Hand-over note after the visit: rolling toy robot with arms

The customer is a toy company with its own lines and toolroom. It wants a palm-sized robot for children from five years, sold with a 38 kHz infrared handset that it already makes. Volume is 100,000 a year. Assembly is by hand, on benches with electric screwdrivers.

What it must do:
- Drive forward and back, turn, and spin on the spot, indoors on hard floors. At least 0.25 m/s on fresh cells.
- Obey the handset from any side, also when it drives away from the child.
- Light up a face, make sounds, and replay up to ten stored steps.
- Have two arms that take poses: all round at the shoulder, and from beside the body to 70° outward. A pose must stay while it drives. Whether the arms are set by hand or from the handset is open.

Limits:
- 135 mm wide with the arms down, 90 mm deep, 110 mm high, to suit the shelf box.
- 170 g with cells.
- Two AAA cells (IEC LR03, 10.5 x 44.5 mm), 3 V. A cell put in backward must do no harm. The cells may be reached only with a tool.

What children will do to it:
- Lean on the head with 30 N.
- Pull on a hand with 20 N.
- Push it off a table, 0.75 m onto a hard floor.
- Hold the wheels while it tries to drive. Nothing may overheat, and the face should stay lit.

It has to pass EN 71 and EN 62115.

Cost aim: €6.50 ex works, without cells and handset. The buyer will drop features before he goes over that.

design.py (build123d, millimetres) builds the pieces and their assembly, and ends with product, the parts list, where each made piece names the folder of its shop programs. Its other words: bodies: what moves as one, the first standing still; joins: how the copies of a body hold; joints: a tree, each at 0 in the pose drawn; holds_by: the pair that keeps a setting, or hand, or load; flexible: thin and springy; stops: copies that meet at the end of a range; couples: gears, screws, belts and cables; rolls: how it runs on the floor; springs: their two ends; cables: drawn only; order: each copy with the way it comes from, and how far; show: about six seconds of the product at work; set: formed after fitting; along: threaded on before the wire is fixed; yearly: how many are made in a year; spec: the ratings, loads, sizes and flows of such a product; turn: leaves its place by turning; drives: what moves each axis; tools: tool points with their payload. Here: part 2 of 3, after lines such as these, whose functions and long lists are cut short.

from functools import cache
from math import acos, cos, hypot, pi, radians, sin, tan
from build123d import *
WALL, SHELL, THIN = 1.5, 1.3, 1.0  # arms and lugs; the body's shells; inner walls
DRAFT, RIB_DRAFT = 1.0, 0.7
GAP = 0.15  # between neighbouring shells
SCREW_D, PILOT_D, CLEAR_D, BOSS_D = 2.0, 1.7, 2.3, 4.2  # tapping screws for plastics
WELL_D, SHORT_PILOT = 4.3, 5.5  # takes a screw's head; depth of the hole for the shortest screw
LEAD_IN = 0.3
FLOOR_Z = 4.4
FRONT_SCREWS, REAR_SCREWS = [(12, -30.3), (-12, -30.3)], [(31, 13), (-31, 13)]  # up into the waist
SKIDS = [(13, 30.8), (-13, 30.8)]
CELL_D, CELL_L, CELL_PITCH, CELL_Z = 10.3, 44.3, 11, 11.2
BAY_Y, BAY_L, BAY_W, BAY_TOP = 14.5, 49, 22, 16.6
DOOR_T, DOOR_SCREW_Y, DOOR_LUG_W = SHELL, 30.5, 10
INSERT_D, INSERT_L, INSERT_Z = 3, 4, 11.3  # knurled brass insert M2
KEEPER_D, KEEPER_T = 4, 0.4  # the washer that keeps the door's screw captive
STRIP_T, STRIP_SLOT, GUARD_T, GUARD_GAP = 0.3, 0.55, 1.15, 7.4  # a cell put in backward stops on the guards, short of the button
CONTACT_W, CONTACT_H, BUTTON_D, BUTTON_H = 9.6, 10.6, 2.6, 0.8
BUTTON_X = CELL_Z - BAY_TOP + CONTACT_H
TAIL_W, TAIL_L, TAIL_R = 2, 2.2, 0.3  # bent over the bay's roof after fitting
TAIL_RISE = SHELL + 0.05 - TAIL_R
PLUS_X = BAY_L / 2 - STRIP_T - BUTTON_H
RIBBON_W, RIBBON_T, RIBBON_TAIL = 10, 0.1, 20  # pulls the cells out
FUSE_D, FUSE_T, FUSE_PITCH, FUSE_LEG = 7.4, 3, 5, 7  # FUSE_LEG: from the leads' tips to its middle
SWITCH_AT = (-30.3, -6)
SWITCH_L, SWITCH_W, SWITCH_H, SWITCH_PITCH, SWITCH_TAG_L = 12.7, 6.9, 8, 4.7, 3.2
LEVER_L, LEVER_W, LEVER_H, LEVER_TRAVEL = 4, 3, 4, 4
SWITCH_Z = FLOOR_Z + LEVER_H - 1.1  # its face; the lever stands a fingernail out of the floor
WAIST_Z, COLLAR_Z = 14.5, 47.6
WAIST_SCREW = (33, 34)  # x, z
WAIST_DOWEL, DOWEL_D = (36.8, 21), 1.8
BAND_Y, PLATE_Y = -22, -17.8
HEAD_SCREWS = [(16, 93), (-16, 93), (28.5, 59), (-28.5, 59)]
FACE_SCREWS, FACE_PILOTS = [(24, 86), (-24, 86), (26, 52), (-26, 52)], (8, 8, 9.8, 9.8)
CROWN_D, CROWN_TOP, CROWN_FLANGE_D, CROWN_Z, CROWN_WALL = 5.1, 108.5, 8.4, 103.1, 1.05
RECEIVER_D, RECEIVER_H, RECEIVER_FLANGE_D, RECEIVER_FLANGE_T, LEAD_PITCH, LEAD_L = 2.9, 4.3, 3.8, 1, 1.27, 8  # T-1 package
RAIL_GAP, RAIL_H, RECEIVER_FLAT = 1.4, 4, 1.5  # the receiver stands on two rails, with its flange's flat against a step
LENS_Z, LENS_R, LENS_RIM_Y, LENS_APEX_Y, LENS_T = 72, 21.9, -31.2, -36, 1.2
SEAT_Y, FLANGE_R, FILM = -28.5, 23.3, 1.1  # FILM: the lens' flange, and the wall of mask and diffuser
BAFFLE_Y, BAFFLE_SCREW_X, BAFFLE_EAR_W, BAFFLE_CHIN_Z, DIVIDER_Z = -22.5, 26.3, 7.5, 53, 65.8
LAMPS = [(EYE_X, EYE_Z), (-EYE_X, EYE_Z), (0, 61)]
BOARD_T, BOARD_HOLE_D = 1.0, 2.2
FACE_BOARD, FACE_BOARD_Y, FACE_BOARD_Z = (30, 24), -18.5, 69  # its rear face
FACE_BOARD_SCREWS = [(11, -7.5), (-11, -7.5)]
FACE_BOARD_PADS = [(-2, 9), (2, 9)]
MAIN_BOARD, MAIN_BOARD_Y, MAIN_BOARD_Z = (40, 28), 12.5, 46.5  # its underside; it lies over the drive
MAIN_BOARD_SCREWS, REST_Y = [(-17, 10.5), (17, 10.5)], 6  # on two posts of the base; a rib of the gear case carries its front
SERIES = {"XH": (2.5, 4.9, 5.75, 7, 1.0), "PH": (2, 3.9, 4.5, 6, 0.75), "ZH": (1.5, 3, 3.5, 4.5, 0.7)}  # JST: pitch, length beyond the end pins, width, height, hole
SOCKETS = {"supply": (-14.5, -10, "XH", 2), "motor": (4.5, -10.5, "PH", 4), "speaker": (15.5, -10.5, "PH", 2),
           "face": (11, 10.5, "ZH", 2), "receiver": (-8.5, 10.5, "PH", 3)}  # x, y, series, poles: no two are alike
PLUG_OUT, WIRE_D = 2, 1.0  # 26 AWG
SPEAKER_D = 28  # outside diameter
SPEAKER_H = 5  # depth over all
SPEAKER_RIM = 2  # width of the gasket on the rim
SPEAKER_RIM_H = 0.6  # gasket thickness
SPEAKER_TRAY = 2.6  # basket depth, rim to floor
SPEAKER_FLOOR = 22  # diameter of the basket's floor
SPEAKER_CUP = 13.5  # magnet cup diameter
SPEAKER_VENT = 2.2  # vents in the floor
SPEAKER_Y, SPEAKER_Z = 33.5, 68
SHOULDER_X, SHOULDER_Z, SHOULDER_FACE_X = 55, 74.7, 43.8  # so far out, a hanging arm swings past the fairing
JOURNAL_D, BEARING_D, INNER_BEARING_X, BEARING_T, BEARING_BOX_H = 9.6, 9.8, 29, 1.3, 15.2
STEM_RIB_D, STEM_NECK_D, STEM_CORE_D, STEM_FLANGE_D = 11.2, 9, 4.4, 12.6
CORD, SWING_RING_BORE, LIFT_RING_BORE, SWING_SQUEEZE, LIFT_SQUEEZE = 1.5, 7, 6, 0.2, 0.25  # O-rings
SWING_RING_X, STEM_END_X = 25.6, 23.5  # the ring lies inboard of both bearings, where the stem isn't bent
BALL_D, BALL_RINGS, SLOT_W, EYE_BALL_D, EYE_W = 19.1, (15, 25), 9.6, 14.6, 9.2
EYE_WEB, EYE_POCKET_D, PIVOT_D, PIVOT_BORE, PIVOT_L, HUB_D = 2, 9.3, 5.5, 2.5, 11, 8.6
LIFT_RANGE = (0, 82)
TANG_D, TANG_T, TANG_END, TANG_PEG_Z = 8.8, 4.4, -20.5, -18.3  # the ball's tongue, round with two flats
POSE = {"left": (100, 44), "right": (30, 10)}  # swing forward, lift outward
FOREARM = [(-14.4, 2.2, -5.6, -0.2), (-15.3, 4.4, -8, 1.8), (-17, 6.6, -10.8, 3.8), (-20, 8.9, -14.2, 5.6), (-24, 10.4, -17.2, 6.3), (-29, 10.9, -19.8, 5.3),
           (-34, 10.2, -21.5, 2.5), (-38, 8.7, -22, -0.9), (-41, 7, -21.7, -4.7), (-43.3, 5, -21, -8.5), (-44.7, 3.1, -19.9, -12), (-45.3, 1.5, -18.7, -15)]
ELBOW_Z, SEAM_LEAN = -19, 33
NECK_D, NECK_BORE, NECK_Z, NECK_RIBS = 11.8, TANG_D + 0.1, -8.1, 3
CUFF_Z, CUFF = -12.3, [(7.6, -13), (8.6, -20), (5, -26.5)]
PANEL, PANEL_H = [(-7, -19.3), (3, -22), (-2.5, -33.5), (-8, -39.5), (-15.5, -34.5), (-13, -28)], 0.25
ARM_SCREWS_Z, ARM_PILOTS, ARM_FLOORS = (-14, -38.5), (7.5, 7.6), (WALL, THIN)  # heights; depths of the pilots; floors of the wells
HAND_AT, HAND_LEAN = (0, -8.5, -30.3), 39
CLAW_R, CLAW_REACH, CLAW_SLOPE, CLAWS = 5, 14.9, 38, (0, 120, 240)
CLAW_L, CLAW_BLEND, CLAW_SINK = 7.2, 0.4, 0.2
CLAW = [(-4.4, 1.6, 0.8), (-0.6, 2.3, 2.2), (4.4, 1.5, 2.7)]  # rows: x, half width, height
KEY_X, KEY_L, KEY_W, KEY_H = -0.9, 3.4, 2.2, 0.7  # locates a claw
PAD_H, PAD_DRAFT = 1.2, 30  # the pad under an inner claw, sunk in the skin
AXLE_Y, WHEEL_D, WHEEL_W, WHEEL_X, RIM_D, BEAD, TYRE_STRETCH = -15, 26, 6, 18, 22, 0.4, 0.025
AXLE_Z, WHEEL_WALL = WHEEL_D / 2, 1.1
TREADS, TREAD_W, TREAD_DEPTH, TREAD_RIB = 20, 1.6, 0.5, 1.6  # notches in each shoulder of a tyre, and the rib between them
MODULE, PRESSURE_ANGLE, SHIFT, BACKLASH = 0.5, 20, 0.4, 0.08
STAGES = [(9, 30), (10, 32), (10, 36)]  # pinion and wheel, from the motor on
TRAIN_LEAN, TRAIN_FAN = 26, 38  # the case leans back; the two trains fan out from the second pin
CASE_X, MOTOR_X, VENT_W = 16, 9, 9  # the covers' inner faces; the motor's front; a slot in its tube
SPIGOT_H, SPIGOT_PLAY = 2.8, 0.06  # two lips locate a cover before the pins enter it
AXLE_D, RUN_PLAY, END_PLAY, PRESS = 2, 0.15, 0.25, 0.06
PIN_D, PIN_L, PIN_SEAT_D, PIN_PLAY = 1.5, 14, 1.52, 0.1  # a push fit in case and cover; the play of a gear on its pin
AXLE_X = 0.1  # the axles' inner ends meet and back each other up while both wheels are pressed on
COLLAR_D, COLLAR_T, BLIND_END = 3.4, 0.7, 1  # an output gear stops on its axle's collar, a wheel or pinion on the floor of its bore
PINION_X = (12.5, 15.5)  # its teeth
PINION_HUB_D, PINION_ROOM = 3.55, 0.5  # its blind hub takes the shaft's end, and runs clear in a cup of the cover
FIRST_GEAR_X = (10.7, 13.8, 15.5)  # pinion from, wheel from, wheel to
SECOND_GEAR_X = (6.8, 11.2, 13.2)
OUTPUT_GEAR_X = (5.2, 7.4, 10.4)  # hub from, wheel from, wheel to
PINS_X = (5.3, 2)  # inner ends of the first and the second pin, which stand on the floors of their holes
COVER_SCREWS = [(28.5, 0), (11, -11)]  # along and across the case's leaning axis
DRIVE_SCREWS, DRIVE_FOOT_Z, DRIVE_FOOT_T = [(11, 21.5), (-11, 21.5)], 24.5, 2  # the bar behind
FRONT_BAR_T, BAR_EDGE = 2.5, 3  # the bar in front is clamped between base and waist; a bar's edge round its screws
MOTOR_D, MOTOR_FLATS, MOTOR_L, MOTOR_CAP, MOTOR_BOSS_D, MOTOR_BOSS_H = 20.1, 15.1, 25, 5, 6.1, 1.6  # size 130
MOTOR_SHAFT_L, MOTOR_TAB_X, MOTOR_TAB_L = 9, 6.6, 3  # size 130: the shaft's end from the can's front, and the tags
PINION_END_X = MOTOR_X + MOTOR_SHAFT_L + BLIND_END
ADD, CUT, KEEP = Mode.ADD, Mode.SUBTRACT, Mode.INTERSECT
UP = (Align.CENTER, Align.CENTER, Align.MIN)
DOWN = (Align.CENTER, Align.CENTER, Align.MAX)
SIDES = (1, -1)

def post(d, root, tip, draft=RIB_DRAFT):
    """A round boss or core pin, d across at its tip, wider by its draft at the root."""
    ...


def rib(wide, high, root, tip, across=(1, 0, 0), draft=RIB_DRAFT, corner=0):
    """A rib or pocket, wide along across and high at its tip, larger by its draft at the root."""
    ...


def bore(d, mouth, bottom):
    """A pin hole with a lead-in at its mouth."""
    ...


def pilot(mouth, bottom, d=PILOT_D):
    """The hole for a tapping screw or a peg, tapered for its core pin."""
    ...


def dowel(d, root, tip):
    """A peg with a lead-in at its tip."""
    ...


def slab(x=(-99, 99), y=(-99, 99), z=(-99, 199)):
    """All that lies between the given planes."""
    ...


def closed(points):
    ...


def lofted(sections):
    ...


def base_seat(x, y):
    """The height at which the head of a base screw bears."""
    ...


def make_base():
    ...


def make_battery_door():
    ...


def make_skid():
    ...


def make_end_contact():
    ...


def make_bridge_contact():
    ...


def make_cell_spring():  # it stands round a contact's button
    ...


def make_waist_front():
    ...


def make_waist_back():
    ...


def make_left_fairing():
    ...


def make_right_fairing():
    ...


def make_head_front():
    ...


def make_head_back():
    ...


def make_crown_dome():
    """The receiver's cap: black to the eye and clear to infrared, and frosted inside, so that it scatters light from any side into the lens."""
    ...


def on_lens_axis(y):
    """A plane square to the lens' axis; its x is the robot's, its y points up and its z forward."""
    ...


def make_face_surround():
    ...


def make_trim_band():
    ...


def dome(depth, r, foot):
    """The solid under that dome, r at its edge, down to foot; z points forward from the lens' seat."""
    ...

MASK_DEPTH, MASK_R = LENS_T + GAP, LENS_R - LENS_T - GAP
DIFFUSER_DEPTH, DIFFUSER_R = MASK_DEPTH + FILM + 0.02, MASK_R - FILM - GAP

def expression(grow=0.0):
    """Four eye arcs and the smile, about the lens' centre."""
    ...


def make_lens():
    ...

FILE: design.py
def make_face_mask():
    with BuildPart() as mask:
        add(dome(MASK_DEPTH, MASK_R, -2 * FILM))
        with BuildSketch(Plane.XY.offset(-FILM)):  # its forks stand against the surround's bosses
            Circle(FLANGE_R)
            Rectangle(2 * BAFFLE_SCREW_X - 1.6, 6.4)
            with GridLocations(2 * BAFFLE_SCREW_X, 0, 2, 1):
                Circle(BOSS_D / 2 + GAP, mode=CUT)
        extrude(amount=-FILM)
        add(dome(MASK_DEPTH + FILM, MASK_R - FILM, -2 * FILM), mode=CUT)
        extrude(expression(0.1), amount=10, dir=(0, 0, 1), mode=CUT)
    return mask.part


def make_diffuser():
    with BuildPart() as diffuser:
        extrude(expression(), amount=10, dir=(0, 0, 1))  # the arcs stand in the mask's windows
        add(dome(MASK_DEPTH, MASK_R, -1), mode=KEEP)
        add(dome(DIFFUSER_DEPTH, DIFFUSER_R, -2 * FILM))
        add(dome(DIFFUSER_DEPTH + FILM, DIFFUSER_R - FILM, -2 * FILM), mode=CUT)
    return diffuser.part


def make_light_baffle():
    rim, back, chin = -2 * FILM, SEAT_Y - BAFFLE_Y, BAFFLE_CHIN_Z - LENS_Z
    bosses = [(x, y + FACE_BOARD_Z - LENS_Z) for x, y in FACE_BOARD_SCREWS]
    board = SEAT_Y - FACE_BOARD_Y + BOARD_T
    with BuildPart() as chambers:
        add([rib(1, 26, (0, DIVIDER_Z - LENS_Z + 13, back), (0, DIVIDER_Z - LENS_Z + 13, 4), draft=0.5), rib(44, 1, (0, DIVIDER_Z - LENS_Z, back), (0, DIVIDER_Z - LENS_Z, 4), draft=0.5)])
        add(dome(DIFFUSER_DEPTH + FILM + GAP, DIFFUSER_R - FILM - GAP, back), mode=KEEP)
    with BuildPart() as baffle:
        with BuildSketch(Plane.XY.offset(back)) as outline:
            Circle(MASK_R - 0.1)
            split(bisect_by=Plane.XZ.offset(-chin), keep=Keep.BOTTOM)
        extrude(amount=rim - back, taper=DRAFT)  # its rim holds diffuser, mask and lens on their seat
        with BuildSketch(Plane.XY.offset(back)):
            Circle(DIFFUSER_R - 0.7)
            split(bisect_by=Plane.XZ.offset(-chin - THIN), keep=Keep.BOTTOM)
        extrude(amount=rim - back, taper=-DRAFT, mode=CUT)
        with BuildSketch(Plane.XY.offset(back)):
            add(outline.sketch_local)
            with Locations(*[(x, z - LENS_Z) for x, z in LAMPS]):
                Circle(3.5, mode=CUT)
        extrude(amount=-THIN)
        with BuildSketch(Plane.XY.offset(back)):  # the ears take a push on the lens
            SlotOverall(2 * BAFFLE_SCREW_X + 6, BAFFLE_EAR_W)
            Rectangle(2 * DIFFUSER_R - 4, BAFFLE_EAR_W, mode=CUT)
            with GridLocations(2 * BAFFLE_SCREW_X, 0, 2, 1):
                Circle(CLEAR_D / 2, mode=CUT)
        extrude(amount=-WALL)
        add(chambers.part)
        for x, y in bosses:
            add([post(BOSS_D, (x, y, back - 0.5), (x, y, board)), post(BOSS_D, (x, y, back - 0.5), (x, y, board + SHORT_PILOT))])
            add(pilot((x, y, board), (x, y, board + SHORT_PILOT)), mode=CUT)
    return baffle.part


def socket_pins(name):
    x, y, series, poles = SOCKETS[name]
    return [(x + (k - (poles - 1) / 2) * SERIES[series][0], y) for k in range(poles)]


def bare_board(size, screws, holes):
    """holes: pairs of places and their diameter."""
    with BuildPart() as board:
        with BuildSketch():
            RectangleRounded(*size, 1)
            for places, d in [(screws, BOARD_HOLE_D), *holes]:
                with Locations(*places):
                    Circle(d / 2, mode=CUT)
        extrude(amount=BOARD_T)
    return board.part


def make_main_board():
    return bare_board(MAIN_BOARD, MAIN_BOARD_SCREWS, [(socket_pins(name), SERIES[series][-1]) for name, (_, _, series, _) in SOCKETS.items()])


def make_face_board():
    return bare_board(FACE_BOARD, FACE_BOARD_SCREWS, [(FACE_BOARD_PADS, 1.0)])


# Arms. All pieces are drawn for the hanging left arm, about the centre of its ball.

def make_shoulder_stem():
    journal, rib_r, neck, groove = JOURNAL_D / 2, STEM_RIB_D / 2, STEM_NECK_D / 2, BEARING_D / 2 - CORD + SWING_SQUEEZE
    end, ring, flange, face = [x - SHOULDER_X for x in (STEM_END_X, SWING_RING_X, INNER_BEARING_X - 0.05, SHOULDER_FACE_X + 0.05)]
    with BuildPart() as stem:
        with BuildSketch():
            with BuildLine():
                Polyline((-3, 0), (end, 0), (end, STEM_CORE_D / 2 + 0.4), (end + 0.05, journal - LEAD_IN), (end + LEAD_IN, journal),
                         (ring - 0.95, journal), (ring - 0.9, groove), (ring + 0.9, groove), (ring + 0.95, journal), (flange - 1.6, journal),
                         (flange - 1.5, STEM_FLANGE_D / 2), (flange - 0.1, STEM_FLANGE_D / 2), (flange, journal), (face, journal),
                         (face + 0.03, rib_r - 0.3), (face + 0.3, rib_r), (face + 1.0, rib_r), (face + 1.35, rib_r - 0.6), (face + 1.7, rib_r), (face + 2.4, rib_r),
                         (face + 2.7, rib_r - 0.3), (face + 2.75, neck), (-3, neck), close=True)
            make_face()
        revolve(axis=Axis.X)
        Sphere(EYE_BALL_D / 2, rotation=(90, 0, 0), arc_size1=-39, arc_size2=39)
        for side in SIDES:  # pockets for the friction rings, round the pivot
            add(post(EYE_POCKET_D, (0, side * EYE_W, 0), (0, side * EYE_WEB / 2, 0), DRAFT), mode=CUT)
            add(dowel(PIVOT_D, (0, 0, 0), (0, side * PIVOT_L / 2, 0)))
        add([stem_core(), *[post(PIVOT_BORE, (0, side * EYE_W, 0), (0, 0, 0)) for side in SIDES]], mode=CUT)
    return stem.part


def stem_core():
    return post(STEM_CORE_D, (-40, 0, 0), (-EYE_POCKET_D / 2 - WALL, 0, 0))


def ball_slot(extra=0.0, reach=BALL_D):
    """The slot in which the stem swings; its ends are the stops of the lift."""
    r, slack = SLOT_W / 2 + extra, (SLOT_W - STEM_NECK_D) / BALL_D * 180 / pi * 1.1
    ends = [LIFT_RANGE[0] + slack, LIFT_RANGE[1] - slack]
    ways = [Vector(-cos(radians(a)), 0, sin(radians(a))) for a in ends]
    with BuildPart() as slot:
        with BuildSketch(Plane((0, 0, 0), x_dir=ways[0], z_dir=ways[0].cross(Vector(0, 1, 0)))) as blade:
            Rectangle(reach, 2 * r, align=(Align.MIN, Align.CENTER))
        revolve(blade.sketch, Axis.Y, ends[1] - ends[0])
        add([Solid.make_cylinder(r, reach, Plane((0, 0, 0), x_dir=(0, 1, 0), z_dir=way)) for way in ways])
    return slot.part


def ball_half(way):
    r, hub = BALL_D / 2, EYE_WEB / 2 + CORD - LIFT_SQUEEZE
    ends = [0, *[ring + edge for ring in BALL_RINGS for edge in (-2.5, 2.5)], 180]
    with BuildPart() as tongue:  # it fills the forearm's neck, and the forearm's boss goes through it
        Cylinder(TANG_D / 2, -TANG_END, align=DOWN)
        add(slab(y=(0, way * TANG_T / 2)), mode=KEEP)
        add(post(BOSS_D + 0.2, (0, -TANG_T, ARM_SCREWS_Z[0]), (0, TANG_T, ARM_SCREWS_Z[0]), 0), mode=CUT)
    with BuildPart() as half:
        with BuildSketch(Plane.XZ):
            with BuildLine():  # two fine rings mark the outer side
                arcs = [CenterArc((0, 0), r, start, stop - start) for start, stop in zip(ends[::2], ends[1::2])]
                for ring, before, after in zip(BALL_RINGS, arcs, arcs[1:]):
                    Polyline(before @ 1, Vector(r - 0.2, 0).rotate(Axis.Z, ring), after @ 0)
                Line((-r, 0), (r, 0))
            make_face()
        revolve(axis=Axis((0, 0, 0), (-way, 0, 0)), revolution_arc=180)
        add(tongue.part)
        Sphere(r - WALL, rotation=(90, 0, 0), mode=CUT)
        add(ball_slot(), mode=CUT)
        add(post(HUB_D, (0, way * (r - 0.8), 0), (0, way * hub, 0), DRAFT) & Solid.make_sphere(r - WALL / 2, Plane.XZ))
        add(bore(PIVOT_D + RUN_PLAY, (0, way * hub, 0), (0, way * (r - WALL - 0.5), 0)), mode=CUT)
    return half.part


def make_pegged_ball_half():
    with BuildPart() as half:
        add(ball_half(-1))
        add(dowel(DOWEL_D, (0, 0, TANG_PEG_Z), (0, TANG_T / 2 - 0.1, TANG_PEG_Z)))
    return half.part


def make_holed_ball_half():
    with BuildPart() as half:
        add(ball_half(1))
        add(bore(DOWEL_D + 0.05, (0, 0, TANG_PEG_Z), (0, TANG_T / 2, TANG_PEG_Z)), mode=CUT)
    return half.part


def seam_y(z):
    return min(z - ELBOW_Z, 0) * tan(radians(SEAM_LEAN))


def beside_seam(way):
    """All that lies before (way -1) or behind (way 1) the forearm's seam."""
    with BuildPart() as side:
        with BuildSketch(Plane.YZ):
            Polygon(*[(0, 30), (0, ELBOW_Z), (seam_y(-80), -80), (way * 70, -80), (way * 70, 30)][::way], align=None)
        extrude(amount=50, both=True)
    return side.part


@cache
def forearm_egg(wall=0.0):
    sections = []
    for k, (z, *sizes) in list(enumerate(FOREARM))[2:-2] if wall > 0.5 else enumerate(FOREARM):
        a, b = FOREARM[max(k - 1, 0)], FOREARM[min(k + 1, len(FOREARM) - 1)]
        inset = [wall * min(hypot(1, (b[i] - a[i]) / (b[0] - a[0])), 2.2) * (1.2 if z < -36 else 1) for i in (1, 2, 3)]
        half, front, rear = sizes[0] - inset[0], sizes[1] + inset[1], sizes[2] - inset[2]
        mid = seam_y(z) if z < ELBOW_Z - 2 else (ELBOW_Z - z) / 3 - 1.3
        turns = [pi * (j - 2) / 8 for j in range(16)]
        sections.append(closed([(half * sin(t), mid + cos(t) * (rear - mid if cos(t) > 0 else mid - front), z) for t in turns]))
    return lofted(sections)


def cuff(wall=0.0):
    """The ribbed neck and the barrel under it, or the room inside them."""
    neck, pitch = NECK_D / 2, (NECK_Z - CUFF_Z) / NECK_RIBS
    (r0, z0), middle, (r2, z2) = [(r - wall, z) for r, z in CUFF]
    with BuildPart() as body:
        with BuildSketch(Plane.XZ):
            with BuildLine():
                if wall:
                    inner = neck - (neck - NECK_BORE / 2) * wall / WALL
                    Polyline((r2, z2 + wall), (0, z2 + wall), (0, 30), (inner, 30), (inner, CUFF_Z - wall), (r0, z0 - wall))
                    ThreePointArc((r0, z0 - wall), middle, (r2, z2 + wall))
                else:
                    Polyline((r2, z2), (0, z2), (0, NECK_Z), (neck - 0.4, NECK_Z))
                    for k in range(NECK_RIBS):
                        ThreePointArc((neck - 0.4, NECK_Z - k * pitch), (neck, NECK_Z - (k + 0.5) * pitch), (neck - 0.4, NECK_Z - (k + 1) * pitch))
                    Polyline((neck - 0.4, CUFF_Z), (r0 - 0.5, CUFF_Z - 0.15), (r0, z0))
                    ThreePointArc((r0, z0), middle, (r2, z2))
            make_face()
        revolve(axis=Axis.Z)
    return body.part


def claw_seats(side=1):
    """Where the claws sit on a forearm: x runs to the tip, z out of the skin."""
    return [Location(HAND_AT, (-HAND_LEAN, 0, 0)) * Rot(0, 0, 90 + side * (turn - 90)) * Location((CLAW_R, 0, -CLAW_REACH), (0, 90 + CLAW_SLOPE, 0)) for turn in CLAWS]


def claw_key(play=0.0):
    """Its sides lean 45 degrees, so that it draws from the mould on all three seats."""
    with BuildPart() as key:
        with BuildSketch():
            with Locations((KEY_X, 0)):
                Rectangle(KEY_L + 2 * play, KEY_W + 2 * play)
        extrude(amount=KEY_H + play, taper=45)
    return key.part


def claw_pad():
    """A flat as long and wide as a claw's foot, where the skin falls away under it."""
    with BuildPart() as pad:
        for depth in (PAD_H, 0):
            grow = depth * tan(radians(PAD_DRAFT))
            with BuildSketch(Plane.XY.offset(-depth)):
                Ellipse(CLAW_L / 2 + grow, CLAW[1][1] + grow)
        loft()
    return pad.part


def make_claw():
    with BuildPart() as claw:
        for x, half, high in CLAW:  # ovals, of which a little less than the upper half is kept
            with BuildSketch(Plane.YZ.offset(x)):
                with Locations((0, -CLAW_SINK)):
                    Ellipse(half, high + CLAW_SINK)
        loft()
        with BuildSketch(Plane.XZ):  # heel and tip, raked alike
            Polygon((-CLAW_L / 2 - 0.8, -4), (CLAW_L / 2 + 0.8, -4), (CLAW_L / 2 - 0.8, 4), (0.8 - CLAW_L / 2, 4), align=None)
        extrude(amount=3, both=True, mode=KEEP)
        fillet(claw.faces().filter_by(GeomType.PLANE).edges(), CLAW_BLEND)
        split(bisect_by=Plane.XY)
        add(claw_key(0.04), mode=CUT)
    return claw.part


def arm_joints():
    """For each screw of the forearm: its height, where the front boss meets the rear well, and where its head bears."""
    return [(z, y, y + floor) for z, y, floor in zip(ARM_SCREWS_Z, (TANG_T / 2, seam_y(ARM_SCREWS_Z[1])), ARM_FLOORS)]


def arm_wells(wall=0.0):
    return [post(WELL_D - 0.1 + 2 * wall, (0, 12, z), (0, seat - (seat - y) * wall / THIN, z), DRAFT) for z, y, seat in arm_joints()]


@cache
def forearm_skin():
    with BuildPart() as panel:  # the raised plate on the outer side
        with BuildSketch(Plane.YZ):
            Polygon(*PANEL[::-1], align=None)
        extrude(amount=15, dir=(1, 0, 0))
        add(forearm_egg(-PANEL_H), mode=KEEP)
    with BuildPart() as skin:
        add(forearm_egg())
        add(panel.part)
        add(cuff())
        add([seat * slab((-7, 7), (-6, 6), (0, 4)) for seat in claw_seats()], mode=CUT)  # flats for the claws
        add([seat * claw_pad() for seat in claw_seats()[1:]])
        add([seat * claw_key() for seat in claw_seats()])
    return skin.part


@cache
def forearm_half(way):
    inside = arm_wells(THIN) if way > 0 else [post(BOSS_D, (0, -25, z), (0, y, z)) for z, y, _ in arm_joints()]
    with BuildPart() as room:
        add(forearm_egg(WALL))
        add(cuff(WALL))
        add(inside, mode=CUT)
        add(slab(y=(way * TANG_T / 2, way * NECK_D), z=(CUFF_Z - WALL + 0.3, 0)), mode=CUT)  # the neck's flats take the tongue's twist
    with BuildPart() as keep:  # the lower screw's boss and well meet flat, across the leaning seam
        z, y, _ = arm_joints()[1]
        add(beside_seam(way))
        add(post(WELL_D + 2 * THIN, (0, y, z), (0, y + 4, z), 0), mode=ADD if way > 0 else CUT)
        add(post(WELL_D + 2 * THIN, (0, y, z), (0, y - 4, z), 0), mode=CUT if way > 0 else ADD)
    with BuildPart() as half:
        add(forearm_skin())
        add(keep.part, mode=KEEP)
        add(room.part, mode=CUT)
        Sphere(BALL_D / 2 + 0.03, rotation=(0, 90, 0), mode=CUT)
        if way > 0:
            add([*arm_wells(), *[post(CLEAR_D, (0, y, z), (0, seat, z), 0) for z, y, seat in arm_joints()]], mode=CUT)
        else:
            add(post(BOSS_D, (0, 0, ARM_SCREWS_Z[0]), (0, TANG_T / 2, ARM_SCREWS_Z[0])))  # the upper boss goes on through the tongue
            add([pilot((0, y, z), (0, y - depth, z)) for (z, y, _), depth in zip(arm_joints(), ARM_PILOTS)], mode=CUT)
    return half.part


def make_left_forearm_front():
    return forearm_half(-1)


def make_left_forearm_back():
    return forearm_half(1)


def make_right_forearm_front():
    with BuildPart() as half:
        add(mirror(forearm_half(-1), Plane.YZ, mode=Mode.PRIVATE))
    return half.part


def make_right_forearm_back():
    with BuildPart() as half:
        add(mirror(forearm_half(1), Plane.YZ, mode=Mode.PRIVATE))
    return half.part


# Drive. The left train fans to the rear, the right one is the same turned half about the case's leaning axis.
# Teeth, pins and the axles' plain bores are greased

def step(start, bearing, length):
    return start[0] + length * sin(radians(bearing)), start[1] + length * cos(radians(bearing))


def train(side):
    """y, z of the axle, the second pin, the first pin and the motor."""
    centres = [(AXLE_Y, AXLE_Z)]
    for (pinion, wheel), bearing in zip(STAGES[::-1], (TRAIN_LEAN, TRAIN_LEAN + side * TRAIN_FAN, TRAIN_LEAN + side * TRAIN_FAN)):
        centres.append(step(centres[-1], bearing, MODULE * (pinion + wheel) / 2))
    return centres


def cover_screws(side):
    return [step(step((AXLE_Y, AXLE_Z), TRAIN_LEAN, along), TRAIN_LEAN + 90, side * across) for along, across in COVER_SCREWS]


def motor_plane(side, x):
    """Square to that side's motor; its y points across the flats, its z along the shaft."""
    bearing = radians(TRAIN_LEAN + side * TRAIN_FAN)
    return Plane((side * x, *train(side)[3]), x_dir=(0, side * cos(bearing), -side * sin(bearing)), z_dir=(side, 0, 0))


def motor_section(grow=0.0):
    with BuildSketch() as section:
        Circle(MOTOR_D / 2 + grow)
        Rectangle(MOTOR_D + 9, MOTOR_FLATS + 2 * grow, mode=KEEP)
    return section.sketch


def motor_prism(side, x0, x1, grow0, grow1):
    return lofted([motor_plane(side, x) * motor_section(grow).face() for x, grow in ((x0, grow0), (x1, grow1))])


CHAMBERS = [MODULE * (wheel / 2 + 1 - SHIFT) + 0.45 for _, wheel in STAGES[::-1]]  # radii round the axle and the pins
CASE_DRAW = CASE_X * tan(radians(DRAFT))


def case_side(side, wall):
    """What lies within wall of the chambers on one side of the gear case, from its middle to the cover."""
    circles = [*zip(train(side), CHAMBERS), (train(-side)[2], CHAMBERS[2])]
    solids = [post(2 * (r + wall), (0, *at), (side * CASE_X, *at), DRAFT) for at, r in circles]
    for motor in SIDES:
        solids.append(motor_prism(motor, 0, side * motor * CASE_X, wall + 0.2 + CASE_DRAW, wall + 0.2))
    return solids


def bar(y, z, half, x=0.0):
    """A bar across the case that draws both ways from its middle; it fills the limits y and z at x."""
    slim = 2 * (half - x) * tan(radians(0.5))
    middle = sum(y) / 2, sum(z) / 2
    return [rib(y[1] - y[0] - slim, z[1] - z[0] - slim, (0, *middle), (side * half, *middle), across=(0, 1, 0), draft=0.5) for side in SIDES]


def case_bars():
    """In front the wheels' load goes straight up into the waist's feet; the rear bar is screwed on the base; a rib on top carries the main board."""
    (front_x, front_y), (rear_x, rear_y), (motor_y, motor_z) = FRONT_SCREWS[0], DRIVE_SCREWS[0], train(1)[3]
    wall_y, half = AXLE_Y - CHAMBERS[0], front_x + BAR_EDGE
    with BuildPart() as bars:
        add(bar((front_y - BAR_EDGE, wall_y + 1), (WAIST_Z - FRONT_BAR_T, WAIST_Z), half, front_x))
        with BuildSketch(Plane.YZ):  # a haunch at its root
            Polygon((front_y + BOSS_D / 2 + 0.5, WAIST_Z - 0.4), (wall_y + 1.5, WAIST_Z - 0.4), (wall_y + 1.5, WAIST_Z + 4), align=None)
        extrude(amount=half, both=True, taper=0.5)
        add(bar((motor_y + MOTOR_FLATS / 2, rear_y + BAR_EDGE), (DRIVE_FOOT_Z, DRIVE_FOOT_Z + DRIVE_FOOT_T), rear_x + BAR_EDGE, rear_x))
        add(bar((REST_Y - 0.65, REST_Y + 0.65), (motor_z + MOTOR_D / 2 - 1, MAIN_BOARD_Z), half))
        add([motor_prism(1, -CASE_X, CASE_X, 0.7, 0.7), post(2 * CHAMBERS[0] + THIN, (-CASE_X, AXLE_Y, AXLE_Z), (CASE_X, AXLE_Y, AXLE_Z), 0), *bar_holes()], mode=CUT)
    return bars.solids()


def bar_holes():
    return [post(CLEAR_D, (x, y, z - 0.3), (x, y, 99), 0) for screws, z in ((FRONT_SCREWS, WAIST_Z - FRONT_BAR_T), (DRIVE_SCREWS, DRIVE_FOOT_Z)) for x, y in screws]


def case_half(side):
    axle, second, first, _ = train(side)
    pins = [(second, SECOND_GEAR_X[0], PINS_X[1]), (first, FIRST_GEAR_X[0], PINS_X[0])]
    seats = [(axle, OUTPUT_GEAR_X[0], AXLE_D + RUN_PLAY), *[(at, x, PIN_D) for at, x, _ in pins]]
    bosses = [post(2 * SCREW_D, (0, *at), (side * CASE_X, *at), DRAFT) for at in cover_screws(side)]
    with BuildPart() as room:
        add([post(2 * (r - CASE_DRAW), (side * CASE_X, *at), (side * THIN / 2, *at), DRAFT) for at, r in [*zip(train(side), CHAMBERS), (train(-side)[2], CHAMBERS[2])]])
        add(motor_prism(side, MOTOR_X + THIN, CASE_X, 0.1, 0.2))
        add([motor_prism(side, 0, MOTOR_X + THIN, THIN + 0.15 + CASE_DRAW, THIN + 0.15), motor_prism(-side, 0, -CASE_X, THIN + 0.2 + CASE_DRAW, THIN + 0.2)], mode=CUT)
        add([*[post(d + 2.2, (0, *at), (side * (x - END_PLAY), *at), DRAFT) for at, x, d in seats], *bosses], mode=CUT)
    with BuildPart() as half:
        add([*case_side(side, THIN), *bosses])
        add(room.part, mode=CUT)
        add([bore(PIN_SEAT_D, (side * (x - END_PLAY), *at), (side * floor, *at)) for at, x, floor in pins], mode=CUT)
        add(pilot((side * (OUTPUT_GEAR_X[0] - END_PLAY), *axle), (0, *axle), AXLE_D + RUN_PLAY + 0.1), mode=CUT)  # it narrows to bear the axle's end
        add([pilot((side * CASE_X, *at), (side * 5, *at)) for at in cover_screws(side)], mode=CUT)
    return half.part

def make_gear_case():
    with BuildPart() as case:
        add([*[case_half(side) for side in SIDES], *case_bars()])
        for side in SIDES:  # each motor slides in from the far side, up to the wall that centres its boss
            add(motor_prism(side, MOTOR_X, -CASE_X, 0.05, 0.35), mode=CUT)
            with Locations(motor_plane(side, MOTOR_X)):
                Cylinder(MOTOR_BOSS_D / 2 + 0.05, THIN, align=UP, mode=CUT)
            add(motor_plane(side, 0) * rib(VENT_W, 4, (0, MOTOR_FLATS / 2, -CASE_X), (0, MOTOR_FLATS / 2, -THIN), draft=DRAFT), mode=CUT)  # the can gives off its heat here
    return case.part


def cover_spigots():
    """One lip enters the output gear's chamber, round the axle, and one the pinion's."""
    axle, second, first, _ = train(1)
    with BuildPart() as lips:
        with BuildSketch(Plane.YZ.offset(CASE_X)):
            with Locations(axle):
                Circle(CHAMBERS[0] - SPIGOT_PLAY)
        extrude(amount=-SPIGOT_H)
        extrude(motor_plane(1, CASE_X) * motor_section(0.2 - SPIGOT_PLAY), amount=-SPIGOT_H)
        chamfer(lips.edges().group_by(Axis.X)[0], LEAD_IN)
        add([post(2 * (CHAMBERS[0] - THIN - 0.2), (0, *axle), (CASE_X, *axle), 0), motor_prism(1, 0, CASE_X, -THIN, -THIN),
             *[post(2 * (r + THIN), (0, *at), (CASE_X, *at), 0) for at, r in zip((second, first), CHAMBERS[1:])]], mode=CUT)
    return lips.solids()


def make_gear_cover():
    axle, second, first, motor = train(1)
    outer, back, thrust = CASE_X + THIN, motor_plane(-1, -CASE_X), OUTPUT_GEAR_X[2] + COLLAR_T + END_PLAY
    cup_d, cup_floor = PINION_HUB_D + 2 * PINION_ROOM, PINION_END_X + PINION_ROOM
    with BuildPart() as cover:
        with BuildSketch(Plane.YZ.offset(CASE_X)):
            for at, r in [*zip(train(1), CHAMBERS), (train(-1)[2], CHAMBERS[2]), *[(at, BOSS_D / 2 - THIN + 0.3) for at in cover_screws(1)]]:
                with Locations(at):
                    Circle(r + THIN)
            for side in SIDES:
                with Locations(Location(train(side)[3], -TRAIN_LEAN - side * TRAIN_FAN)):
                    add(motor_section(THIN + 0.2))
            with Locations(*cover_screws(1)):
                Circle(CLEAR_D / 2, mode=CUT)
        extrude(amount=THIN)
        add(cover_spigots())
        with Locations(back):  # the other motor's rear bearing and tags pass through
            Cylinder(MOTOR_BOSS_D / 2 + 0.1, THIN, align=DOWN, mode=CUT)
            with GridLocations(2 * MOTOR_TAB_X, 0, 2, 1):
                Box(1.6, 3, THIN, align=DOWN, mode=CUT)
        add([post(AXLE_D + 2.4, (CASE_X, *axle), (thrust, *axle)), post(AXLE_D + 2.4, (CASE_X, *axle), (WHEEL_X - END_PLAY, *axle)),
             post(PIN_D + 2.2, (CASE_X, *second), (SECOND_GEAR_X[2] + END_PLAY, *second)),
             post(PIN_D + 2.2, (outer, *first), (FIRST_GEAR_X[2] + END_PLAY, *first)), post(PIN_D + 2.2, (outer, *first), (PINS_X[0] + PIN_L + 0.1 + THIN, *first))])
        add([bore(AXLE_D + RUN_PLAY, (thrust, *axle), (WHEEL_X, *axle)),
             bore(PIN_SEAT_D, (SECOND_GEAR_X[2] + END_PLAY, *second), (PINS_X[1] + PIN_L + 0.1, *second)),
             bore(PIN_SEAT_D, (FIRST_GEAR_X[2] + END_PLAY, *first), (PINS_X[0] + PIN_L + 0.1, *first))], mode=CUT)
        add(post(cup_d + 2 * THIN, (outer, *motor), (cup_floor + THIN, *motor)))  # the cup over the pinion's hub
        add(post(cup_d, (CASE_X, *motor), (cup_floor, *motor)), mode=CUT)
    return cover.part


def teeth(count, shift):
    """An involute gear's outline with a tooth on +x."""
    alpha = radians(PRESSURE_ANGLE)
    pitch = MODULE * count / 2
    base, root, tip = pitch * cos(alpha), pitch - MODULE * (1.25 - shift), pitch + MODULE * (1 + shift - (0.1 if shift > 0 else 0))
    half = (pi / 2 + 2 * shift * tan(alpha) - BACKLASH / MODULE / 2) / count + tan(alpha) - alpha
    start = max(base, root)

    def point(r, tooth, flank):
        pressure = acos(min(base / r, 1))
        angle = 2 * pi * tooth / count + flank * (half - tan(pressure) + pressure)
        return r * cos(angle), r * sin(angle)

    edges = []
    for k in range(count):
        for flank in (-1, 1):
            edges.append(Edge.make_three_point_arc(*[point(r, k, flank) for r in (start, (start + tip) / 2, tip)]))
            if root < base:
                edges.append(Edge.make_line(point(root, k, flank), point(base, k, flank)))
        edges += [Edge.make_line(point(tip, k, -1), point(tip, k, 1)), Edge.make_line(point(root, k, 1), point(root, k + 1, -1))]
    return Face(Wire(edges))


def make_motor_pinion():
    width, length = PINION_X[1] - PINION_X[0], PINION_END_X - PINION_X[0]
    with BuildPart() as pinion:
        extrude(teeth(STAGES[0][0], SHIFT), amount=width, dir=(0, 0, 1))
        add(post(PINION_HUB_D, (0, 0, width), (0, 0, length)))
        chamfer(pinion.edges().sort_by(Axis.Z)[-1], LEAD_IN)
        add(bore(AXLE_D - PRESS, (0, 0, 0), (0, 0, length - BLIND_END)), mode=CUT)
    return pinion.part


def compound_gear(wheel, pinion, xs):
    with BuildPart() as gear:
        extrude(teeth(pinion, SHIFT), amount=xs[1] - xs[0], dir=(0, 0, 1))
        extrude(Pos(0, 0, xs[1] - xs[0]) * teeth(wheel, -SHIFT), amount=xs[2] - xs[1], dir=(0, 0, 1))
        add(bore(PIN_D + PIN_PLAY, (0, 0, 0), (0, 0, xs[2] - xs[0])), mode=CUT)
    return gear.part


def make_first_gear():
    return compound_gear(STAGES[0][1], STAGES[1][0], FIRST_GEAR_X)


def make_second_gear():
    return compound_gear(STAGES[1][1], STAGES[2][0], SECOND_GEAR_X)


def make_output_gear():
    hub, length = OUTPUT_GEAR_X[1] - OUTPUT_GEAR_X[0], OUTPUT_GEAR_X[2] - OUTPUT_GEAR_X[0]
    with BuildPart() as gear:
        extrude(Pos(0, 0, hub) * teeth(STAGES[2][1], -SHIFT), amount=length - hub, dir=(0, 0, 1))
        add(post(13.4, (0, 0, hub), (0, 0, length - WALL), 2 * DRAFT), mode=CUT)  # cored out to an even web
        add(post(AXLE_D + 3, (0, 0, length - WALL), (0, 0, 0), DRAFT))
        add(bore(AXLE_D - PRESS, (0, 0, length), (0, 0, 0)), mode=CUT)
    return gear.part


AXLE_L = WHEEL_X + WHEEL_W - BLIND_END - AXLE_X


def axle_outline():
    """Radius and height, from the inner end."""
    r, collar = AXLE_D / 2, OUTPUT_GEAR_X[2] - AXLE_X
    return [(0, 0), (r - LEAD_IN, 0), (r, LEAD_IN), (r, collar), (COLLAR_D / 2, collar), (COLLAR_D / 2, collar + COLLAR_T), (r, collar + COLLAR_T),
            (r, AXLE_L - LEAD_IN), (r - LEAD_IN, AXLE_L), (0, AXLE_L)]


def make_axle():  # knurled under gear and wheel; the knurls are left plain here
    with BuildPart() as axle:
        with BuildSketch(Plane.XZ):
            Polygon(*axle_outline(), align=None)
        revolve(axis=Axis.Z)
    return axle.part


def make_wheel():
    r, half, hub, draw = RIM_D / 2, WHEEL_W / 2, AXLE_D / 2 + WALL, 0.05
    with BuildPart() as wheel:
        with BuildSketch(Plane.XZ):
            Polygon((0, 0), (r + BEAD, 0), (r + BEAD - 0.05, 0.6), (r, 1.1), (r - draw, half), (r - WHEEL_WALL, half), (r - WHEEL_WALL - draw, WHEEL_WALL / 2),
                    (hub + draw, WHEEL_WALL / 2), (hub, half), (0, half), align=None)
            mirror(about=Plane.XZ)
        revolve(axis=Axis.Z)
        add(bore(AXLE_D - PRESS / 2, (0, 0, -half), (0, 0, half - BLIND_END)), mode=CUT)
    return wheel.part


def make_tyre():
    r, half = RIM_D / 2 * (1 - TYRE_STRETCH), WHEEL_W / 2
    with BuildPart() as tyre:
        with BuildSketch(Plane.XZ) as section:
            Polygon((r + BEAD, 0), (WHEEL_D / 2, 0), (WHEEL_D / 2 - 0.05, half), (r - 0.05, half), (r, 1.1), (r + BEAD - 0.05, 0.6), align=None)
            fillet(section.vertices().group_by(Axis.Y)[-1].sort_by(Axis.X)[-1], 0.9)
            mirror(about=Plane.XZ)
        revolve(axis=Axis.Z)
        for side in SIDES:
            with BuildSketch(Plane.XY.offset(side * TREAD_RIB / 2)):
                with PolarLocations(WHEEL_D / 2, TREADS, start_angle=side * 90 / TREADS):
                    Rectangle(2 * TREAD_DEPTH, TREAD_W)
            extrude(amount=side * half, mode=CUT)
    return tyre.part


# Bought parts

def make_motor():
    with BuildPart() as motor:
        extrude(motor_section(), amount=MOTOR_CAP - MOTOR_L)
        fillet(motor.faces().sort_by(Axis.Z)[-1].edges(), 0.9)
        extrude(Pos(0, 0, MOTOR_CAP - MOTOR_L) * motor_section(-0.5), amount=-MOTOR_CAP)  # end cap
        Cylinder(MOTOR_BOSS_D / 2, MOTOR_BOSS_H, align=UP)
        Cylinder(AXLE_D / 2 + 0.02, 2 * MOTOR_BOSS_H + 2, mode=CUT)
        with Locations((0, 0, -MOTOR_L)):
            Cylinder(MOTOR_BOSS_D / 2, MOTOR_TAB_L / 2, align=DOWN)
            with GridLocations(2 * MOTOR_TAB_X, 0, 2, 1):
                Box(0.4, 2, MOTOR_TAB_L, align=DOWN)
    return motor.part


def make_motor_shaft():  # its knurl is left plain here
    with BuildPart() as shaft:
        with Locations((0, 0, MOTOR_SHAFT_L)):
            Cylinder(AXLE_D / 2, MOTOR_SHAFT_L + MOTOR_BOSS_H + 0.9, align=DOWN)
        chamfer(shaft.edges().group_by(Axis.Z)[-1], 0.2)
    return shaft.part


def make_gear_pin():  # ISO 2338
    with BuildPart() as pin:
        Cylinder(PIN_D / 2, PIN_L, align=UP)
        chamfer(pin.edges().filter_by(GeomType.CIRCLE), 0.15)
    return pin.part


def make_screw(length, head=3.8, point=1.6):
    """A pan head with a cross recess; the shank points to -z."""
    with BuildPart() as screw:
        with BuildSketch(Plane.XZ):
            Polygon((0, -length), (0.2 if point > 1 else 0.75, -length), (SCREW_D / 2, point - length), (SCREW_D / 2, 0), (head / 2, 0), (head / 2, 0.9), (1.3, 1.6), (0, 1.6), align=None)
        revolve(axis=Axis.Z)
        with Locations((0, 0, 1.6)):
            for turn in (0, 90):
                Box(2, 0.5, 0.9, rotation=(0, 0, turn), align=DOWN, mode=CUT)
    return screw.part


def make_sleeve(outside, length):
    """An insert or washer on an M2 thread."""
    with BuildPart() as sleeve:
        Cylinder(outside / 2, length, align=DOWN)
        Cylinder(SCREW_D / 2, length, align=DOWN, mode=CUT)
    return sleeve.part


def make_o_ring(inside):
    with BuildPart() as ring:
        Torus((inside + CORD) / 2, CORD / 2)
    return ring.part


def make_cell():  # IEC LR03
    with BuildPart() as cell:
        Cylinder(CELL_D / 2, CELL_L - 1.2, align=UP)
        chamfer(cell.edges().filter_by(GeomType.CIRCLE), 0.4)
        Cylinder(1.85, CELL_L, align=UP)
    return cell.part


def make_ribbon():
    """Glued to the bay's front wall, it runs over both cells, and its tail lies on the door."""
    front, rear, low, top = BAY_Y - BAY_W / 2 + RIBBON_T / 2, BAY_Y + BAY_W / 2 - RIBBON_T, FLOOR_Z + DOOR_T + RIBBON_T, BAY_TOP - RIBBON_T
    with BuildPart() as ribbon:
        with BuildSketch(Plane.YZ):
            with BuildLine():
                FilletPolyline((front - (BAY_TOP - low) * tan(radians(RIB_DRAFT)), low), (front, top), (rear, top), (rear, low), (rear - RIBBON_TAIL, low), radius=4)
            trace(line_width=RIBBON_T)
        extrude(amount=RIBBON_W / 2, both=True)
    return ribbon.part


def make_fuse():  # a radial disc; its origin is the tip of one lead
    with BuildPart() as fuse:
        with Locations((0, -FUSE_PITCH / 2, FUSE_LEG)):
            Cylinder(FUSE_D / 2, FUSE_T, rotation=(0, 90, 0))
        fillet(fuse.edges().filter_by(GeomType.CIRCLE), 1)
        with Locations((0, 0, 0), (0, -FUSE_PITCH, 0)):
            Cylinder(0.25, FUSE_LEG, align=UP)
        Cone(TAIL_W / 2, 0.25, THIN, align=UP)  # solder on the contact's tail
    return fuse.part


def make_switch():
    with BuildPart() as body:
        Box(SWITCH_L, SWITCH_W, SWITCH_H, align=UP)
        with Locations((0, 0, SWITCH_H)):
            Box(LEVER_L + LEVER_TRAVEL + 0.02, LEVER_W + 0.2, 2, mode=CUT)
        with GridLocations(SWITCH_PITCH, 0, 3, 1):
            Box(1.2, 0.4, SWITCH_TAG_L, align=DOWN)
    return body.part


def make_switch_lever():
    with BuildPart() as lever:
        with Locations((-LEVER_TRAVEL / 2, 0, SWITCH_H - 0.95)):
            Box(LEVER_L, LEVER_W, LEVER_H + 0.95, align=UP)
    return lever.part


def make_speaker_basket():
    a, b, g = SPEAKER_D / 2 - SPEAKER_RIM - 0.8, SPEAKER_FLOOR / 2, -SPEAKER_RIM_H
    with BuildPart() as basket:
        with BuildSketch(Plane.XZ):  # 0.5 mm sheet, pressed to a tray with a flat rim
            with BuildLine():
                Polyline((0, -SPEAKER_TRAY), (b, -SPEAKER_TRAY), (a, g), (SPEAKER_D / 2, g), (SPEAKER_D / 2, g - 0.5), (a + 0.5, g - 0.5), (b + 0.4, -SPEAKER_TRAY - 0.5), (0, -SPEAKER_TRAY - 0.5), close=True)
            make_face()
        revolve(axis=Axis.Z)
        with PolarLocations((SPEAKER_CUP + SPEAKER_FLOOR) / 4, 6):
            Cylinder(SPEAKER_VENT / 2, 100, mode=Mode.SUBTRACT)
        with Locations((0, 0, -SPEAKER_H)):
            Cylinder(SPEAKER_CUP / 2, SPEAKER_H - SPEAKER_TRAY, align=(Align.CENTER, Align.CENTER, Align.MIN))  # the magnet in its cup
        fillet(basket.edges().group_by(Axis.Z)[0], 0.5)
    return basket.part


def make_speaker_cone():
    a, g, c = SPEAKER_D / 2 - SPEAKER_RIM, -SPEAKER_RIM_H, SPEAKER_CUP * 0.36
    roll, low = 0.07 * SPEAKER_D, -SPEAKER_TRAY + 0.6
    with BuildPart() as cone:
        with BuildSketch(Plane.XZ):  # rim, roll, cone and dome: one curve drawn twice, 0.25 mm apart
            with BuildLine():
                for up in (0, 0.25):
                    Line((a - 0.02, g + up), (a - 0.8, g + up))
                    ThreePointArc((a - 0.8, g + up), (a - 0.8 - roll / 2, g + up + 0.1 * roll), (a - 0.8 - roll, g + up))
                    Line((a - 0.8 - roll, g + up), (c, low + up))
                    ThreePointArc((c, low + up), (c / 2, low + up + 0.19 * c), (0, low + up + 0.25 * c))
                Line((a - 0.02, g), (a - 0.02, g + 0.25))
                Line((0, low + 0.25 * c), (0, low + 0.25 * c + 0.25))
            make_face()
        revolve(axis=Axis.Z)
    return cone.part


def make_speaker_gasket():
    with BuildPart() as gasket:
        Cylinder(SPEAKER_D / 2, SPEAKER_RIM_H, align=(Align.CENTER, Align.CENTER, Align.MAX))
        Cylinder(SPEAKER_D / 2 - SPEAKER_RIM, SPEAKER_RIM_H, align=(Align.CENTER, Align.CENTER, Align.MAX), mode=Mode.SUBTRACT)
    return gasket.part


def make_speaker_terminals():
    wide = (SPEAKER_FLOOR - SPEAKER_CUP) / 2 - 0.6
    with BuildPart() as terminals:
        with Locations((0, -(SPEAKER_FLOOR + SPEAKER_CUP) / 4, -SPEAKER_TRAY - 0.5)):
            Box(SPEAKER_CUP * 0.38, wide, 0.6, align=(Align.CENTER, Align.CENTER, Align.MAX))
        with Locations((-SPEAKER_CUP * 0.1, -(SPEAKER_FLOOR + SPEAKER_CUP) / 4, -SPEAKER_TRAY - 1.1), (SPEAKER_CUP * 0.1, -(SPEAKER_FLOOR + SPEAKER_CUP) / 4, -SPEAKER_TRAY - 1.1)):
            Cylinder(min(wide, SPEAKER_CUP * 0.2) * 0.4, 0.2, align=(Align.CENTER, Align.CENTER, Align.MAX))  # solder
    return terminals.part


def make_receiver():  # its lens stands above the head's roof, in the crown dome
    with BuildPart() as receiver:
        Cylinder(RECEIVER_D / 2, RECEIVER_H - RECEIVER_D / 2, align=UP)
        with Locations((0, 0, RECEIVER_H - RECEIVER_D / 2)):
            Sphere(RECEIVER_D / 2)
        Cylinder(RECEIVER_FLANGE_D / 2, RECEIVER_FLANGE_T, align=DOWN)
        split(bisect_by=Plane.XZ.offset(RECEIVER_FLAT), keep=Keep.BOTTOM)
        with GridLocations(0, LEAD_PITCH, 1, 3):
            Box(0.4, 0.4, LEAD_L, align=DOWN)
    return receiver.part


def socket_size(name):
    _, _, series, poles = SOCKETS[name]
    pitch, ends, wide, high, _ = SERIES[series]
    return (poles - 1) * pitch + ends, wide, high


def make_socket(name):  # JST XH, PH or ZH, upright
    length, wide, high = socket_size(name)
    with BuildPart() as socket:
        Box(length, wide, high, align=UP)
        with Locations((0, 0, high)):
            Box(length - 1, wide - 1, high - 1.2, align=DOWN, mode=CUT)
            with Locations((0, wide / 2, 0)):
                Box(length / 3, 2, high - 2, align=DOWN, mode=CUT)  # keyway
        with Locations(*[(x - SOCKETS[name][0], 0) for x, _ in socket_pins(name)]):
            Cylinder(0.25, 3.2, align=DOWN)
    return socket.part


def make_plug(name):
    length, wide, high = socket_size(name)
    with BuildPart() as plug:
        with Locations((0, 0, high)):
            Box(length - 0.96, wide - 0.96, high - 1.2, align=DOWN)
            Box(length, wide, PLUG_OUT, align=UP)
            with Locations((0, wide / 2 - 0.5, 0)):
                Box(length / 3 - 0.2, 1, high - 2.2, align=DOWN)  # key
    return plug.part


# Where the pieces sit

def facing(origin, z_dir, x_dir=None):
    return Plane(origin, x_dir=x_dir, z_dir=z_dir).location


FORWARD, BACKWARD, UPWARD, DOWNWARD, LEFTWARD, RIGHTWARD = (0, -1, 0), (0, 1, 0), (0, 0, 1), (0, 0, -1), (1, 0, 0), (-1, 0, 0)
HALF_TURN = Pos(0, AXLE_Y, AXLE_Z) * Rot(-TRAIN_LEAN, 0, 0) * Rot(0, 0, 180) * Rot(TRAIN_LEAN, 0, 0) * Pos(0, -AXLE_Y, -AXLE_Z)
TRAINS = (Location(), HALF_TURN)  # left, right


def gear_phases():
    """How far each gear of the left train is turned so that its teeth mesh, from the axle on."""
    phases = [0]
    for (pinion, wheel), bearing in zip(STAGES[::-1], (TRAIN_LEAN, TRAIN_LEAN + TRAIN_FAN, TRAIN_LEAN + TRAIN_FAN)):
        toward = 180 - bearing
        phases.append(toward + 180 - (phases[-1] - toward) * wheel / pinion + 180 / pinion)
    return phases


def on_shaft(shaft, x):
    """Left and right, x from the middle on the axle (0), the second pin (1), the first pin (2) or the motor (3)."""
    return [turn * Pos(x, *train(1)[shaft]) * Rot(0, 90, 0) * Rot(0, 0, gear_phases()[shaft]) for turn in TRAINS]


MOTORS = [turn * motor_plane(1, MOTOR_X).location for turn in TRAINS]
END_CONTACTS = [facing((-BAY_L / 2, BAY_Y + side * CELL_PITCH / 2, BAY_TOP - CONTACT_H), LEFTWARD, UPWARD) for side in SIDES]  # plus, minus
BRIDGE = facing((BAY_L / 2, BAY_Y, BAY_TOP - CONTACT_H), RIGHTWARD, UPWARD)
SPRINGS = [END_CONTACTS[1] * Pos(BUTTON_X, 0, STRIP_T), BRIDGE * Pos(BUTTON_X, CELL_PITCH / 2, STRIP_T)]
SWITCH = facing((*SWITCH_AT, SWITCH_Z + SWITCH_H), DOWNWARD, BACKWARD)
LENS = on_lens_axis(SEAT_Y).location
FACE_BOARD_AT = facing((0, FACE_BOARD_Y, FACE_BOARD_Z), FORWARD, LEFTWARD)
MAIN_BOARD_AT = Pos(0, MAIN_BOARD_Y, MAIN_BOARD_Z)
SOCKETS_AT = {name: MAIN_BOARD_AT * Pos(x, y, BOARD_T) for name, (x, y, _, _) in SOCKETS.items()}
TAILS = [place * Pos(CONTACT_H + TAIL_RISE + TAIL_R + STRIP_T, 0, STRIP_T + TAIL_R + TAIL_L / 2) for place in END_CONTACTS]
FUSE = Pos(TAILS[0].position)
SPEAKER = facing((0, SPEAKER_Y, SPEAKER_Z), BACKWARD, RIGHTWARD)
CROWN = Pos(0, 0, CROWN_Z)
STEMS = [Pos(side * SHOULDER_X, 0, SHOULDER_Z) * Rot(-POSE[name][0], 0, 0) * Rot(0, 0, 90 - 90 * side) for side, name in zip(SIDES, POSE)]
BALLS = [stem * Rot(0, -POSE[name][1], 0) for stem, name in zip(STEMS, POSE)]
FOREARMS = [BALLS[0], BALLS[1] * Rot(0, 0, 180)]
CLAWS_AT = [arm * seat for arm, side in zip(FOREARMS, SIDES) for seat in claw_seats(side)]

if __name__ == "__main__":
    screw_6, screw_8, screw_10 = make_screw(6), make_screw(8), make_screw(10)
    cover, pinion, first_gear, second_gear, output_gear = make_gear_cover(), make_motor_pinion(), make_first_gear(), make_second_gear(), make_output_gear()
    motor, motor_shaft, gear_pin, axle, wheel, tyre = make_motor(), make_motor_shaft(), make_gear_pin(), make_axle(), make_wheel(), make_tyre()
    skid, end_contact, cell_spring, cell = make_skid(), make_end_contact(), make_cell_spring(), make_cell()
    stem, ball_pegged, ball_holed, claw = make_shoulder_stem(), make_pegged_ball_half(), make_holed_ball_half(), make_claw()
    swing_ring, lift_ring = make_o_ring(SWING_RING_BORE), make_o_ring(LIFT_RING_BORE)
    assembly = Compound(children=[
        Location() * make_base(),  # Base-1
        Location() * make_battery_door(),  # Battery door-1
        Pos(0, DOOR_SCREW_Y, INSERT_Z) * make_sleeve(INSERT_D, INSERT_L),  # Door insert-1
        Pos(0, DOOR_SCREW_Y, FLOOR_Z + DOOR_T + KEEPER_T) * make_sleeve(KEEPER_D, KEEPER_T),  # Keeper washer-1
        facing((0, DOOR_SCREW_Y, FLOOR_Z), DOWNWARD) * make_screw(6, 4, 0.25),  # Door screw-1
        *[Pos(x, y, FLOOR_Z) * skid for x, y in SKIDS],  # Skid
        *[place * end_contact for place in END_CONTACTS],  # End contact
        BRIDGE * make_bridge_contact(),  # Bridge contact-1
        *[place * cell_spring for place in SPRINGS],  # Cell spring
        *[facing((side * (CELL_L - PLUS_X), BAY_Y + side * CELL_PITCH / 2, CELL_Z), (-side, 0, 0)) * cell for side in SIDES],  # Cell
        Location() * make_ribbon(),  # Ribbon-1
        FUSE * make_fuse(),  # Fuse-1
        SWITCH * make_switch(),  # Switch-1
        SWITCH * make_switch_lever(),  # Switch lever-1
        *[facing((*at, base_seat(*at)), DOWNWARD) * screw_8 for at in REAR_SCREWS],  # Base screw
        *[facing((*at, base_seat(*at)), DOWNWARD) * screw_10 for at in FRONT_SCREWS],  # Front base screw

        Location() * make_gear_case(),  # Gear case-1
        *[turn * cover for turn in TRAINS],  # Gear cover
        *[turn * facing((CASE_X + THIN, *at), LEFTWARD) * screw_8 for turn in TRAINS for at in cover_screws(1)],  # Cover screw
        *[Pos(x, y, DRIVE_FOOT_Z + DRIVE_FOOT_T) * screw_8 for x, y in DRIVE_SCREWS],  # Drive screw
        *[place * motor for place in MOTORS],  # Motor
        *[place * motor_shaft for place in MOTORS],  # Motor shaft
        *[place * pinion for place in on_shaft(3, PINION_X[0])],  # Motor pinion
        *[place * gear_pin for place in on_shaft(2, PINS_X[0]) + on_shaft(1, PINS_X[1])],  # Gear pin
        *[place * first_gear for place in on_shaft(2, FIRST_GEAR_X[0])],  # First gear
        *[place * second_gear for place in on_shaft(1, SECOND_GEAR_X[0])],  # Second gear
        *[place * output_gear for place in on_shaft(0, OUTPUT_GEAR_X[0])],  # Output gear
        *[place * axle for place in on_shaft(0, AXLE_X)],  # Axle
        *[place * wheel for place in on_shaft(0, WHEEL_X + WHEEL_W / 2)],  # Wheel
        *[place * tyre for place in on_shaft(0, WHEEL_X + WHEEL_W / 2)],  # Tyre

        MAIN_BOARD_AT * make_main_board(),  # Main board-1
        *[MAIN_BOARD_AT * Pos(x, y, BOARD_T) * screw_6 for x, y in MAIN_BOARD_SCREWS],  # Main board screw
        SOCKETS_AT["supply"] * make_socket("supply"),  # Supply socket-1
        SOCKETS_AT["supply"] * make_plug("supply"),  # Supply plug-1
        SOCKETS_AT["motor"] * make_socket("motor"),  # Motor socket-1
        SOCKETS_AT["motor"] * make_plug("motor"),  # Motor plug-1
        SOCKETS_AT["speaker"] * make_socket("speaker"),  # Socket-1
        SOCKETS_AT["speaker"] * make_plug("speaker"),  # Plug-1
        SOCKETS_AT["face"] * make_socket("face"),  # Face socket-1
        SOCKETS_AT["face"] * make_plug("face"),  # Face plug-1
        SOCKETS_AT["receiver"] * make_socket("receiver"),  # Receiver socket-1
        SOCKETS_AT["receiver"] * make_plug("receiver"),  # Receiver plug-1

        Location() * make_waist_front(),  # Waist front-1
        Location() * make_waist_back(),  # Waist back-1
        *[facing((side * WAIST_SCREW[0], 2 * WALL, WAIST_SCREW[1]), BACKWARD) * screw_10 for side in SIDES],  # Waist screw
        Location() * make_left_fairing(),  # Left fairing-1
        Location() * make_right_fairing(),  # Right fairing-1

        Location() * make_head_front(),  # Head front-1
        Location() * make_head_back(),  # Head back-1
        *[facing((x, WALL, z), BACKWARD) * screw_8 for x, z in HEAD_SCREWS],  # Head screw
        CROWN * make_crown_dome(),  # Crown dome-1
        CROWN * make_receiver(),  # Receiver-1
        Location() * make_face_surround(),  # Face surround-1
        Location() * make_trim_band(),  # Trim band-1
        *[facing((x, PLATE_Y + SHELL, z), BACKWARD) * screw_8 for x, z in FACE_SCREWS],  # Face screw
        LENS * make_lens(),  # Lens-1
        LENS * make_face_mask(),  # Face mask-1
        LENS * make_diffuser(),  # Diffuser-1
        LENS * make_light_baffle(),  # Light baffle-1
        *[facing((side * BAFFLE_SCREW_X, BAFFLE_Y + WALL, LENS_Z), BACKWARD) * screw_6 for side in SIDES],  # Baffle screw
        FACE_BOARD_AT * make_face_board(),  # Face board-1
        *[FACE_BOARD_AT * facing((x, y, 0), DOWNWARD) * screw_6 for x, y in FACE_BOARD_SCREWS],  # Face board screw
        SPEAKER * make_speaker_basket(),  # Speaker basket-1
        SPEAKER * make_speaker_cone(),  # Speaker cone-1
        SPEAKER * make_speaker_gasket(),  # Speaker gasket-1
        SPEAKER * make_speaker_terminals(),  # Speaker terminals-1

        *[place * stem for place in STEMS],  # Shoulder stem
        *[place * facing((SWING_RING_X - SHOULDER_X, 0, 0), LEFTWARD) * swing_ring for place in STEMS],  # Swing ring
        *[place * facing((0, way * (EYE_WEB + CORD - LIFT_SQUEEZE) / 2, 0), BACKWARD) * lift_ring for place in STEMS for way in SIDES],  # Lift ring
        *[place * ball_pegged for place in BALLS],  # Pegged ball half
        *[place * ball_holed for place in BALLS],  # Holed ball half
        FOREARMS[0] * make_left_forearm_front(),  # Left forearm front-1
        FOREARMS[0] * make_left_forearm_back(),  # Left forearm back-1
        FOREARMS[1] * make_right_forearm_front(),  # Right forearm front-1
        FOREARMS[1] * make_right_forearm_back(),  # Right forearm back-1
        *[arm * facing((0, arm_joints()[0][2], ARM_SCREWS_Z[0]), BACKWARD) * screw_8 for arm in FOREARMS],  # Cuff screw
        *[arm * facing((0, arm_joints()[1][2], ARM_SCREWS_Z[1]), BACKWARD) * screw_8 for arm in FOREARMS],  # Hand screw
        *[place * claw for place in CLAWS_AT],  # Claw
    ])


def point(place, *local):
    return [round(v, 2) for v in (place * Pos(*local)).position]


def way_of(place, *local):
    return [round(v, 4) for v in (place * Pos(*local)).position - place.position]


def copies(name, count, first=1):
    return [f"{name}-{k}" for k in range(first, first + count)]


def moulded(name, material, finish):
    return {name: {"folder": name.lower().replace(" ", "_"), "material": material, "finish": finish}}


def put(names, way=None, travel=30):
    return {"put": names if isinstance(names, list) else [names], **({"from": list(way), "travel": travel} if way else {})}


def lead(colour, *stations):
    """A stranded wire through points, each with the way it runs there."""
    return {"d": WIRE_D, "finish": f"{colour} plastic", "through": [["body", list(at), list(way)] for at, way in stations]}
